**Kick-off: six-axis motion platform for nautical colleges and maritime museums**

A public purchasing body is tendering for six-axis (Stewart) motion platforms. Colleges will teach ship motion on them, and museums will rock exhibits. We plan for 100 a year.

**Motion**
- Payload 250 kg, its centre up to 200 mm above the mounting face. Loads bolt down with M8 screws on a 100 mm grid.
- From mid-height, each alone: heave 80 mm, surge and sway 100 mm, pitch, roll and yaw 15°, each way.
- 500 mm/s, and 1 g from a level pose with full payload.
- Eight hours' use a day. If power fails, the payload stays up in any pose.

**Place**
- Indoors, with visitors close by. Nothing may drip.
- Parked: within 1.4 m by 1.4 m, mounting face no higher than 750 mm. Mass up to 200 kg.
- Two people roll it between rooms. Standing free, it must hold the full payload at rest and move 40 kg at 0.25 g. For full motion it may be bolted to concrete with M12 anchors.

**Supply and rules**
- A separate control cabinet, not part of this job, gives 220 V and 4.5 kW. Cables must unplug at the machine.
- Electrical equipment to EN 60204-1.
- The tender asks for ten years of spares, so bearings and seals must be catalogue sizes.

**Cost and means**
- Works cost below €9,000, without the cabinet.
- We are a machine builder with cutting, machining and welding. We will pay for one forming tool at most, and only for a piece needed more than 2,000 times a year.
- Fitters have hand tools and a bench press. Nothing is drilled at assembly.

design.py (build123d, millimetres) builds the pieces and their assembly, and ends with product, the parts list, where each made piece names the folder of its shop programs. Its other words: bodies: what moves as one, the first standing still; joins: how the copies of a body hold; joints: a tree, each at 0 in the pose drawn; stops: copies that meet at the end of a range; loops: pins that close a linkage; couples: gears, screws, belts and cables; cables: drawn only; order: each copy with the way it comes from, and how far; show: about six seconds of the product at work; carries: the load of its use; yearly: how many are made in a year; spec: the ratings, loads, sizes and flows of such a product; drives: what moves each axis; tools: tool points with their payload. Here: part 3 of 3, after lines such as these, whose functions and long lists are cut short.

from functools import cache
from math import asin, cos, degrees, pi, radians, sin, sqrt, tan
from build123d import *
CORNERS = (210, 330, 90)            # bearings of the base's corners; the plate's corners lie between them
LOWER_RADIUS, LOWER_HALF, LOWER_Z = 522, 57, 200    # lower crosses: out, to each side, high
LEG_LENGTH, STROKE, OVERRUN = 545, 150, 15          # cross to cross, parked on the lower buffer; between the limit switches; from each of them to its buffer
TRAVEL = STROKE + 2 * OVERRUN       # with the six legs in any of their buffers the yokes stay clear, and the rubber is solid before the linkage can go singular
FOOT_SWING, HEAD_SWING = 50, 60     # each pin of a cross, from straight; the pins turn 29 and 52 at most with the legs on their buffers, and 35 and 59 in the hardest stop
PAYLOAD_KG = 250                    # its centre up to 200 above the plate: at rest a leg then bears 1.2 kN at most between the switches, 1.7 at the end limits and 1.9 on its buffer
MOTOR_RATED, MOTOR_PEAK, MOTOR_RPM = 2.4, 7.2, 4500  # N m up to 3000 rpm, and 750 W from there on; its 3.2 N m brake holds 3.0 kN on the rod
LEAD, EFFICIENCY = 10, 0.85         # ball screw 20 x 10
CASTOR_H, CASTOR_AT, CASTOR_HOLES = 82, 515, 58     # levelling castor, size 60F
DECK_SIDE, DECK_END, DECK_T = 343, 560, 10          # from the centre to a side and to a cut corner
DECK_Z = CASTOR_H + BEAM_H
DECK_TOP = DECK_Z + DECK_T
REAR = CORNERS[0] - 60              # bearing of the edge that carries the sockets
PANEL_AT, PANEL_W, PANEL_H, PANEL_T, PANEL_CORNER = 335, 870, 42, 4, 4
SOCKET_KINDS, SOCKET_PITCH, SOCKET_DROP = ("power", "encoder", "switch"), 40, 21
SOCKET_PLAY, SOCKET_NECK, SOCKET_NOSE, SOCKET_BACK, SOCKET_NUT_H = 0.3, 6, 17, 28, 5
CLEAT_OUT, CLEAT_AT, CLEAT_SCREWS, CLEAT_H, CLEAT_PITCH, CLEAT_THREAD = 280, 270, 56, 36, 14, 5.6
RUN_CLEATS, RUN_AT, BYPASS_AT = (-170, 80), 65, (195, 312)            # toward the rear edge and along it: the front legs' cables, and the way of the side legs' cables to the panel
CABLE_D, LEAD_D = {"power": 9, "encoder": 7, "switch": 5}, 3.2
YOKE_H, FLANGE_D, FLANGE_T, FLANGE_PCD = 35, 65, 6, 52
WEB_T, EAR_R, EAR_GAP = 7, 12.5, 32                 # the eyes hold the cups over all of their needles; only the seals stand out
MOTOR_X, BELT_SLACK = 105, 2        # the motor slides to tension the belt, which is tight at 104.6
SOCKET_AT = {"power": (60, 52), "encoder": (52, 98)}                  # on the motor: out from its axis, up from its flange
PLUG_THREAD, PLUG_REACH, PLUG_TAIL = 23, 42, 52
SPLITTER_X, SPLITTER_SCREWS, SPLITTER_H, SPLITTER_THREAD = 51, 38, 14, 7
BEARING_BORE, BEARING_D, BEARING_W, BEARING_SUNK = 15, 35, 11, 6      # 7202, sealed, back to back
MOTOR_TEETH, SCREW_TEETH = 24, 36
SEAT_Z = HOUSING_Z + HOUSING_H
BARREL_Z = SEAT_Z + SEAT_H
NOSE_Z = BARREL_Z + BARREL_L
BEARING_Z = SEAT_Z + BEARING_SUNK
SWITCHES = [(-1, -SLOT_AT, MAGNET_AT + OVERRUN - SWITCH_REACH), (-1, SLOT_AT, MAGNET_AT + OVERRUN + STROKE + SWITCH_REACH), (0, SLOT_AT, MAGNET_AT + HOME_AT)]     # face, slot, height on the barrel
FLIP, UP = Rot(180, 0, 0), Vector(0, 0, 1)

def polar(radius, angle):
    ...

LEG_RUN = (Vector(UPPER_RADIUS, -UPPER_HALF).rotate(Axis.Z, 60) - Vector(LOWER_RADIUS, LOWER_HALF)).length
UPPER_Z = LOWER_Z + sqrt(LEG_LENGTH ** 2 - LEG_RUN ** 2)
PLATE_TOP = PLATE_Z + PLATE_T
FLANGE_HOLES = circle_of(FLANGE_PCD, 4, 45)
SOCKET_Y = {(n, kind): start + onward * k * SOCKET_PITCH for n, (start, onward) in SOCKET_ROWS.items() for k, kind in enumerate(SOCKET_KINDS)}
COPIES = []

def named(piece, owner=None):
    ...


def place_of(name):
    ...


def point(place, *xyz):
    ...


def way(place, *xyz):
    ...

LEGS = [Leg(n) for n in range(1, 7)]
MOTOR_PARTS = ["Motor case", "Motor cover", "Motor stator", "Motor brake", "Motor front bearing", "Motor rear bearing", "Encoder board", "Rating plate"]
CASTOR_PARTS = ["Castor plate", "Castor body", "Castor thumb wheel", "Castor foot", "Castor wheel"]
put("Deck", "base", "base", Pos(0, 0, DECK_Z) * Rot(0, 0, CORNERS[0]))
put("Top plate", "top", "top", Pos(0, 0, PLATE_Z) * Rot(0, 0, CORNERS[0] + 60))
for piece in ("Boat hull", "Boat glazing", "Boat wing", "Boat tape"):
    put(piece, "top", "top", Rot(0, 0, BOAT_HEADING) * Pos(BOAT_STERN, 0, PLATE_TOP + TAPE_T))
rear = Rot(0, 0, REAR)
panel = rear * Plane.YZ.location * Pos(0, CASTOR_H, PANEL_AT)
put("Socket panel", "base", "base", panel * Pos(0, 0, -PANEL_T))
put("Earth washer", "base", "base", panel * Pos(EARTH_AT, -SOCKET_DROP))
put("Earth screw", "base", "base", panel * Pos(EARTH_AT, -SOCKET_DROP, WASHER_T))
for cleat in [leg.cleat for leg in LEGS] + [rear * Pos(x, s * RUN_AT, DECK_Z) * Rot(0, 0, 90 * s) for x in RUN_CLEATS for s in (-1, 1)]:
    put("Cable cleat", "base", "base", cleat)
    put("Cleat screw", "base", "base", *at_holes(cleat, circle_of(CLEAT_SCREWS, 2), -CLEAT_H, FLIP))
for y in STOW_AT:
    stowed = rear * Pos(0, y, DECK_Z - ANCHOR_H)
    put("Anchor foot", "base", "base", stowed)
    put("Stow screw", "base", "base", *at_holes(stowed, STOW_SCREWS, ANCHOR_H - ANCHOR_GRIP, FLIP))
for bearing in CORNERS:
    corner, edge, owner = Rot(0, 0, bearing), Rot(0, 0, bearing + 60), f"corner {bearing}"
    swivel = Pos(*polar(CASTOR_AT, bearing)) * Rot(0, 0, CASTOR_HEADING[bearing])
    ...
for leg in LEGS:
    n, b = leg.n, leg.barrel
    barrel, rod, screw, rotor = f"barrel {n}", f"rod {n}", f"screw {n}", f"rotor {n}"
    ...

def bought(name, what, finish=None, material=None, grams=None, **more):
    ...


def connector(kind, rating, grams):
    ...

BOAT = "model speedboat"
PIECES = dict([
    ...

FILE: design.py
    bought("Cable cleat", "split cable cleat for three cables", "black plastic", "PP", 14),
    *connector("power", "8 poles, 630 V 20 A", 60), *connector("encoder", "12 poles, 60 V 3 A", 35), *connector("switch", "5 poles, 60 V 4 A", 20),
    bought("Boat hull", BOAT, "white plastic", "ABS", 900, prop=True), bought("Boat wing", BOAT, "#2a78c8 plastic", "ABS", 15, prop=True),
    bought("Boat glazing", BOAT, "black plastic", "ABS", 10, prop=True), bought("Boat tape", "double-sided foam tape 24 x 3", "black rubber", "foam", 4),
    *[bought(name, size, "zinc steel") for name, size in {      # every screw of a leg or joint is set with thread-locker
        "Block screw": "ISO4762 M10x35", "Castor screw": "ISO4762 M6x16", "Cleat screw": "ISO4762 M4x40", "Earth screw": "ISO4762 M6x8", "Earth washer": "ISO7089 M6", "Yoke screw": "ISO4762 M6x14", "Cover yoke screw": "ISO4762 M6x16",
        "Cover screw": "ISO4762 M5x20", "Tie screw": "ISO4762 M8x60", "Disc screw": "ISO10642 M5x16", "Motor screw": "ISO4762 M5x25", "Stow screw": "ISO4762 M5x12",
        "Retainer screw": "ISO4762 M5x20", "Nut screw": "ISO4762 M5x16", "Tip screw": "ISO4762 M6x16",
        "Splitter screw": "ISO4762 M3x20", "Nose screw": "ISO4762 M8x25", "Plate screw": "ISO4762 M8x16",
        "Block dowel": "ISO2338 8x20", "Cover dowel": "ISO2338 5x14", "Plate dowel": "ISO2338 6x20"}.items()],
])

BELT_RATIO = SCREW_TEETH / MOTOR_TEETH
THRUST = 2 * pi * BELT_RATIO * EFFICIENCY / LEAD * 1000       # newtons on the rod for each N m of the motor
BODIES, JOINS, JOINTS, STOPS, LOOPS, COUPLES, DRIVES, CABLES = {"base": []}, [], [], [], [], [], [], []
for _, name, body, _, _ in COPIES:
    BODIES.setdefault(body, []).append(name)


def one(piece, owner):
    return named(piece, owner)[0]


def yokes_of(n):
    """A leg's four yokes, from the base up."""
    return named("Yoke", n) + named("Top yoke", n)


def join(kind, owner, piece, onto):
    JOINS.extend([name, one(onto, owner), kind] for name in named(piece, owner))


def hinge(name, on, moves, at, axis, **more):
    return {"name": name, "type": "hinge", "on": on, "moves": moves, "at": list(at), "axis": list(axis), **more}


def cross_pin(name, on, moves, at, yoke, limit, below, above):
    axis = Vector(way(yoke, 1, 0, 0))
    bent = round(degrees(asin(below.cross(above).dot(axis))))
    return hinge(name, on, moves, at, axis, range=[-limit - bent, limit - bent])


for bearing in CORNERS:
    owner = f"corner {bearing}"
    JOINS += [[one(piece, owner), "Deck-1", "weld"] for piece in ("Edge beam", "Castor pad")]   # MAG; the long seams are stitched
    join("press", owner, "Block dowel", "Lower block")
    join("press", owner, "Plate dowel", "Upper block")
JOINS += [["Socket panel-1", one("Edge beam", f"corner {REAR - 60}"), "weld"], ["Boat tape-1", "Top plate-1", "glue"], ["Boat hull-1", "Boat tape-1", "glue"]]

for leg in LEGS:
    n = leg.n
    for k, (cup, clip) in enumerate(zip(named("Needle cup", n), named("Circlip", n))):
        JOINS += [[cup, yokes_of(n)[k // 2], "press"], [clip, yokes_of(n)[k // 2], "snap"]]
    for kind, piece, onto in (("press", "Cover dowel", "Housing"), ("press", "Rod bush", "Nose cap"), ("snap", "Wiper", "Nose cap"), ("press", "Shaft seal", "Bearing seat"),
                              ("clamp", "Locking bush", "Ball screw"), ("clamp", "Locking bush", "Screw pulley"),
                              ("glue", "Lower buffer", "Bearing seat"), ("glue", "Buffer plate", "Lower buffer"), ("glue", "Upper buffer", "Nose cap"), ("clamp", "Switch", "Barrel")):
        join(kind, n, piece, onto)
    barrel, rod, upper = f"barrel {n}", f"rod {n}", f"upper cross {n}"
    foot, head = (Vector(way(leg.base_yoke, 0, 0, 1)), leg.axis), (leg.axis, Vector(way(leg.top_yoke, 0, 0, -1)))
    JOINTS += [cross_pin(f"foot sway {n}", "base", f"lower cross {n}", leg.foot, leg.base_yoke, FOOT_SWING, *foot),
               cross_pin(f"foot lift {n}", f"lower cross {n}", barrel, leg.foot, leg.barrel_yoke, FOOT_SWING, *foot),
               {"name": f"leg {n}", "type": "turn-slide", "on": barrel, "moves": rod, "at": point(leg.barrel, 0, 0, NOSE_Z), "axis": list(leg.axis), "range": [0, TRAVEL]},
               cross_pin(f"head lift {n}", rod, upper, leg.head, leg.rod_yoke, HEAD_SWING, *head),
               hinge(f"screw {n}", barrel, f"screw {n}", point(leg.barrel, 0, 0, BEARING_Z + BEARING_W), leg.axis),
               hinge(f"rotor {n}", barrel, f"rotor {n}", point(leg.motor, 0, 0, 0), leg.axis)]
    STOPS += [{"joint": f"leg {n}.slide", "at": 0, "between": [one("Ball nut", n), one("Buffer plate", n)]},
              {"joint": f"leg {n}.slide", "at": TRAVEL, "between": [one("Piston", n), one("Upper buffer", n)]}]
    if n == 1:
        JOINTS.append(cross_pin("head sway 1", upper, "top", leg.head, leg.top_yoke, HEAD_SWING, *head))
    else:       # the same hinge as head sway 1, given as a closing pin at each of its cups
        LOOPS += [{"between": [upper, "top"], "at": point(leg.top_yoke, x, 0, YOKE_H), "axis": way(leg.top_yoke, 1, 0, 0)} for x in (-EAR_GAP / 2, EAR_GAP / 2)]
    # The rod's spin adds 0.03 mm a degree to the stroke, which the controller takes off; the couple leaves it out
    COUPLES += [{"follows": f"screw {n}", "drive": f"leg {n}.slide", "ratio": -360 / LEAD, "between": [one("Ball screw", n), one("Ball nut", n)], "unit": True},
                {"follows": f"rotor {n}", "drive": f"screw {n}", "between": [one("Motor pulley", n), one("Screw pulley", n)], "belt": one("Belt", n)}]
    DRIVES.append({"joint": f"leg {n}.slide", "by": [one("Motor case", n), one("Motor rotor", n)], "rated": round(MOTOR_RATED * THRUST), "peak": round(MOTOR_PEAK * THRUST),
                   "speed": MOTOR_RPM / BELT_RATIO / 60 * LEAD, "brake": True})


# Supply, from the cabinet through the sockets on the base's rear edge; each leg has the same three cables.
#   The cabinet has the isolator, a breaker for each drive and a fuse for the 24 V supply.
#   power, 4 x 1.5 + 4 x 0.5 mm2: drive output, 3 phases at 220 V, 4.2 A rated and 12.6 A peak, with earth, to the motor;
#       the drive's brake output, 24 V 0.5 A, to the brake; the thermal protector to the drive's trip input
#   encoder, 3 screened pairs: 5 V 0.2 A and the serial line of the drive's encoder input; 3.6 V from its back-up cell
#   switch, 5 x 0.25 mm2: 24 V 0.1 A from the cabinet's supply, by the splitter and a three-core lead each to the two limit switches and the home switch,
#       and back to the drive's inputs
#   The cabinet's earth lead bonds the frame under the earth screw's washer, on bare metal; each motor has its own earth core.
#   A label at each motor and a printed sleeve on each plug bear the leg's number; the model leaves them out.
#   The cabinet's two-channel stop button brings all six drives to rest, drops all six brakes and takes the torque off.
#   Its controller plans each move to draw 4.5 kW at most from the supply.
#   A leg that passes a limit switch faster than 100 mm/s stops all six, and the trip is latched. Slower, it may go on to the encoder's end limit, 3 mm short of the buffer;
#       only the parking move passes the lower one, at 20 mm/s.
def passing(body, frame, at, heading):
    return [body, point(frame, *at), list(Vector(way(frame, *heading)).normalized())]

for leg in LEGS:
    s, barrel = leg.side, f"barrel {leg.n}"
    for k, (kind, d) in enumerate(CABLE_D.items()):     # they hang over the deck's edge in a loop that leaves slack at every stroke
        along, low = s * ((k - 1) * CLEAT_PITCH - CLEAT_AT), DECK_Z + 8 - CLEAT_H
        if kind in SOCKET_AT:
            out, z = SOCKET_AT[kind]
            start = [passing(barrel, leg.barrel, (MOTOR_X - PLUG_TAIL, s * (out + PLUG_REACH), SEAT_Z + z), (-1, 0, 0))]
        else:
            start = [passing(barrel, leg.barrel, (SPLITTER_X, s * (SPLITTER_SCREWS / 2 + 6), SEAT_Z + SPLITTER_H / 2), (0, s, 0)),
                     passing(barrel, leg.barrel, (SPLITTER_X - 34, s * 64, SEAT_Z + 22), (-1, s * 0.3, 0.8))]
        socket_y, lane = SOCKET_Y[leg.n, kind], (k - 1) * CLEAT_PITCH
        hand = 1 if socket_y > 0 else -1
        if leg.n in (2, 3):
            run = [(x + u, RUN_AT + lane) for x in RUN_CLEATS for u in (-10, 10)]
        else:
            run = [(BYPASS_AT[0], BYPASS_AT[1] - lane)] if leg.n in (1, 4) else []
        under = [passing("base", rear, (x, hand * y, low), (1, 0, 0)) for x, y in run]
        if not run:     # the rear legs' cables turn back in half a circle
            level = CASTOR_H - SOCKET_DROP
            radius = Vector(along - socket_y, low - level).length / 2
            under = [passing("base", rear, (CLEAT_OUT - 10 - radius, (along + socket_y) / 2, (low + level) / 2), (0, socket_y - along, level - low)),
                     passing("base", rear, (CLEAT_OUT - 10, socket_y, level), (1, 0, 0))]
        CABLES.append({"d": d, "finish": "black rubber", "through": [
            *start, passing("base", leg.edge, (DECK_SIDE + 84, along + s * 25, DECK_TOP - 8), (0, -s * 0.2, -1)),
            passing("base", leg.edge, (DECK_SIDE + 24, along, low - 24), (-1, 0, 0.1)), passing("base", leg.edge, (CLEAT_OUT + 10, along, low), (-1, 0, 0)),
            passing("base", leg.edge, (CLEAT_OUT - 10, along, low), (-1, 0, 0)), *under, passing("base", panel, (socket_y, -SOCKET_DROP, -PANEL_T - SOCKET_BACK), (0, 0, 1))]})
    for t in (1, -1):       # the leads of brake and thermal protector loop from the motor's tail to its terminal box
        CABLES.append({"d": LEAD_D, "finish": "#8f8189 rubber", "through": [
            passing(barrel, leg.barrel, (MOTOR_X + t * x, s * y, SEAT_Z + z), (t * u, s * v, w))
            for x, y, z, u, v, w in ((34, 14, 95, 1, 0, 0), (52, 36, 81, 0, 1, -0.7), (18, 52, 62, -1, 0, 0))]})
    for k, name in enumerate(named("Switch", leg.n)):
        lead, z = place_of(name), SWITCHES[k][2]
        round_corner = [[((20, -46, BARREL_Z + 2), (1, 0, 0)), ((51, -28, BARREL_Z + 4), (0, 1, 0))], [((51, -22, BARREL_Z + 32), (0, 1, -0.8))], []][k]
        CABLES.append({"d": LEAD_D, "finish": "dark grey rubber", "through": [
            passing(barrel, lead, (-3, 0, -15), (0, 0, -1)), *[passing(barrel, lead, (-3, 0, 95 - z), (0, 0, -1))] * (z > 100),
            passing(barrel, lead, (6, 0, (20, 62, 28)[k] - z), (0.3, 0, -1)), *[passing(barrel, leg.barrel, *stop) for stop in round_corner],
            passing(barrel, leg.barrel, (SPLITTER_X, 10 * (k - 1), SEAT_Z + SPLITTER_H + 6), (0, 0, -1))]})


def steps(names, side, travel):
    return [{"put": list(names), "from": list(side), "travel": travel}]


def along_own(names, travel, z=1):
    """Each copy comes in along its own axis."""
    return [step for name in names for step in steps([name], way(place_of(name), 0, 0, z), travel)]


def fasten(piece, owner, travel):
    names = named(piece, owner)
    return steps(names, way(place_of(names[0]), 0, 0, 1), travel)


def group(name, *parts):
    return [{"group": name, "steps": [step for part in parts for step in part]}]


def first(*names):
    return [{"put": list(names)}]


def in_place(names, how):
    return [{"put": list(names), "in_place": how}]


SWING, SWING_OUT, SWING_DROP, SWING_BACK, SWING_RISE = 25, 14, 20, 22, 8     # a cross is swung into its yoke about a point under one eye


def cups_in(leg, k):
    return along_own(named("Needle cup", leg.n)[2 * k:2 * k + 2], 20) + along_own(named("Circlip", leg.n)[2 * k:2 * k + 2], 12)


def cross_in(leg, k):
    """At the bench press, the cross is swung into a yoke that is already bolted on, and caught by two cups."""
    yoke, (c, s) = place_of(yokes_of(leg.n)[k]), polar(SWING_BACK, SWING + SWING_RISE)
    return [{"put": [named("Cross", leg.n)[k // 2]], "turn": {"at": point(yoke, SWING_OUT, 0, YOKE_H - SWING_DROP), "axis": way(yoke, 0, 1, 0), "angle": SWING},
             "path": [way(yoke, -c, 0, s), way(yoke, 0, 0, 40)]}] + cups_in(leg, k)


def yoke_over(leg, k):
    """The second yoke is swung over the cross likewise."""
    name, (c, s), (back, down) = yokes_of(leg.n)[k], polar(60, SWING), polar(SWING_BACK, SWING_RISE)
    yoke = place_of(name)
    return [{"put": [name], "turn": {"at": point(yoke, SWING_OUT, 0, YOKE_H - SWING_DROP), "axis": way(yoke, 0, 1, 0), "angle": -SWING},
             "path": [way(yoke, back, 0, -down), way(yoke, s, 0, -c)]}] + cups_in(leg, k)


def foot_screws(leg):
    return [{"put": [name], "path": [way(leg.base_yoke, 0, 0, 16), way(leg.base_yoke, 1.5 * x, 1.5 * y, 0)]} for name, (x, y) in zip(named("Yoke screw", leg.n), FLANGE_HOLES)]


def leg_order(leg):
    n, up, down = leg.n, leg.axis, -leg.axis
    of = lambda *pieces: [name for piece in pieces for name in named(piece, n)]
    rings, screws, yokes, seat = of("O-ring"), of("Yoke screw"), yokes_of(n), way(leg.base_yoke, 0, 0, 1)
    outer, inner = of("Bearing outer ring"), of("Bearing inner ring")
    return [
        *group(f"ram {n}", first(*of("Ball screw", "Ball nut")), steps(of("Tip guide"), up, 20), fasten("Tip screw", n, 30), steps(of("Piston"), up, 280),
               fasten("Nut screw", n, 25), steps(of("Rod"), up, 240), along_own(of("Piston set screw"), 20), in_place(of("Guide band"), "wound"), in_place(of("Magnet ring"), "opened")),
        *group(f"nose {n}", first(*of("Nose cap")), steps(of("Rod bush"), down, 30), steps(of("Upper buffer"), down, 10), steps(of("Wiper"), up, 10), in_place(rings[1:], "opened")),
        *group(f"motor {n}", first(*of(*MOTOR_PARTS, "Motor rotor")), steps(of("Motor key"), way(leg.motor, 1, 0, 0), 10)),
        *group(f"foot joint {n}", first(*of("Housing cover")), steps(yokes[1:2], down, 10), fasten("Cover yoke screw", n, 60), cross_in(leg, 1), yoke_over(leg, 0)),
        *group(f"head joint {n}", first(*of("Rod flange")), steps(yokes[2:3], up, 10), steps(screws[4:8], up, 60), cross_in(leg, 2), yoke_over(leg, 3)),
        *group(f"leg {n}", first(*of("Bearing seat")), steps(of("Shaft seal"), down, 45), steps(of("Seal sleeve"), down, 45), steps([outer[1], inner[1]], down, 35), steps([outer[0], inner[0]], down, 25),
               steps(of("Lower buffer"), up, 10), steps(of("Buffer plate"), up, 10), in_place(rings[:1], "opened"), steps([f"@ram {n}"], up, 100), steps(of("Lock nut"), down, 50),
               steps(of("Retainer"), down, 50), fasten("Retainer screw", n, 20),
               steps(of("Barrel"), up, 360), steps([f"@nose {n}"], up, 70), fasten("Nose screw", n, 35),
               steps([f"@head joint {n}"], up, 50), along_own(of("Rod set screw"), 10), fasten("Grease nipple", n, 10), fasten("Breather", n, 10),
               *[steps([name], way(place_of(name), 1, 0, 0), 10) for name in of("Switch")],
               steps(of("Housing"), down, 50), fasten("Tie screw", n, 70), steps(of("Splitter"), way(leg.barrel, 1, 0, 0), 60), fasten("Splitter screw", n, 25),
               steps([f"@motor {n}"], up, 45), steps(of("Nut bar"), down, 45),      # the motor's screws are only started, until the tension screw has drawn the belt tight
               steps(of("Motor pulley", "Screw pulley"), down, 50), steps(of("Locking bush"), down, 30), steps(of("Belt"), down, 40), steps(of("Motor disc"), down, 15), fasten("Disc screw", n, 25),
               fasten("Tension screw", n, 20), fasten("Motor screw", n, 30),
               steps(of("Cover dowel"), down, 15), steps([f"@foot joint {n}"], down, 15), fasten("Cover screw", n, 25)),
        *steps([f"@leg {n}"], seat, 60), *foot_screws(leg),
    ]


def base_order():
    owners = [f"corner {bearing}" for bearing in CORNERS]
    order = first("Deck-1")
    for piece in ("Edge beam", "Castor pad", "Socket panel"):
        order += steps(named(piece), -UP, 80)
    for owner in owners:
        order += group(f"block {owner}", first(one("Lower block", owner)), steps(named("Block dowel", owner), -UP, 25))
        order += steps([f"@block {owner}"], UP, 50) + fasten("Block screw", owner, 45)
        order += steps([one(piece, owner) for piece in CASTOR_PARTS], -UP, 20) + fasten("Castor screw", owner, 18)
    order += steps(named("Cable cleat"), -UP, 40) + steps(named("Cleat screw"), -UP, 45)
    order += steps(named("Anchor foot"), -UP, 20) + steps(named("Stow screw"), -UP, 80)
    for kind in SOCKET_KINDS:
        order += along_own(named(f"{kind.title()} socket"), 24, -1) + along_own(named(f"{kind.title()} socket nut"), 20)
    return order + along_own(["Earth washer-1", "Earth screw-1"], 20)


ORDER = base_order()
for leg in LEGS:        # a jig holds each leg at its angle until the plate is on; the order leaves it out
    ORDER += leg_order(leg)
for k, bearing in enumerate(CORNERS):
    owner, pair = f"corner {bearing}", LEGS[2 * k:2 * k + 2]
    ORDER += steps(named("Upper block", owner), UP, 40)
    ORDER += along_own([name for leg in pair for name in named("Yoke screw", leg.n)[8:]], 70) + steps(named("Plate dowel", owner), UP, 20)
ORDER += steps(["Top plate-1"], UP, 30) + steps(named("Plate screw"), UP, 30)
ORDER += along_own([name for piece in ("Power elbow", "Encoder elbow") for name in named(piece)], 14)
ORDER += steps(["Boat tape-1"], UP, 10) + steps(["Boat hull-1", "Boat glazing-1", "Boat wing-1"], UP, 20)


def strokes(x=0, y=0, z=0, roll=0, pitch=0, yaw=0):
    """The six strokes that give the plate this pose, from mid-height."""
    middle = sqrt((LEG_LENGTH + TRAVEL / 2) ** 2 - LEG_RUN ** 2) + LOWER_Z
    pose = Pos(x, y, middle + z) * Rot(roll, pitch, yaw) * Pos(0, 0, -UPPER_Z)
    return {f"leg {leg.n}.slide": round((Vector(point(pose, *leg.head)) - leg.foot).length - LEG_LENGTH, 1) for leg in LEGS}


SHOW = [{"move": strokes(**pose), "seconds": seconds} for pose, seconds in (
    ({"z": 85}, 1), ({"pitch": 14, "x": 30}, 0.9), ({"pitch": -14, "x": -30}, 1), ({"roll": 14, "y": 30}, 0.8), ({"yaw": 20}, 0.8), ({"x": 100}, 0.7), ({"y": -100}, 0.7), ({"z": -90}, 0.6))]

product = {
    "name": "Six-axis Stewart motion platform", "yearly": 100, "pieces": PIECES, "bodies": BODIES, "joins": JOINS,
    "joints": JOINTS, "stops": STOPS, "loops": LOOPS, "couples": COUPLES, "drives": DRIVES, "order": ORDER, "show": SHOW,
    "tools": [{"on": "Top plate-1", "at": [0, 0, PLATE_TOP], "payload_kg": PAYLOAD_KG}],
    # On its castors it holds the full payload at rest in any pose (224 kg on one castor at most), and moves 50 kg at 0.3 g.
    # For more, the three anchor feet take the castors' places and are bolted to the floor. The full payload at 1 g from a level pose then loads a foot with 5 kN down, 2.3 up
    # and 2.5 sideways at most: 1.5 kN on an M12 anchor, and 2 kN on an M6 screw that is tightened to 8 kN.
    "carries": [{"on": ["Top plate-1"], "newtons": PAYLOAD_KG * 9.81}],
    "cables": CABLES,
    "spec": {"grams": 155000, "volts": 220, "watts": 6 * 750,
             "loads": [{"on": "Top plate-1", "newtons": 2 * PAYLOAD_KG * 9.81, "way": [0, 0, -1], "at": [0, 0, PLATE_TOP]}]},      # heaving at 1 g
}
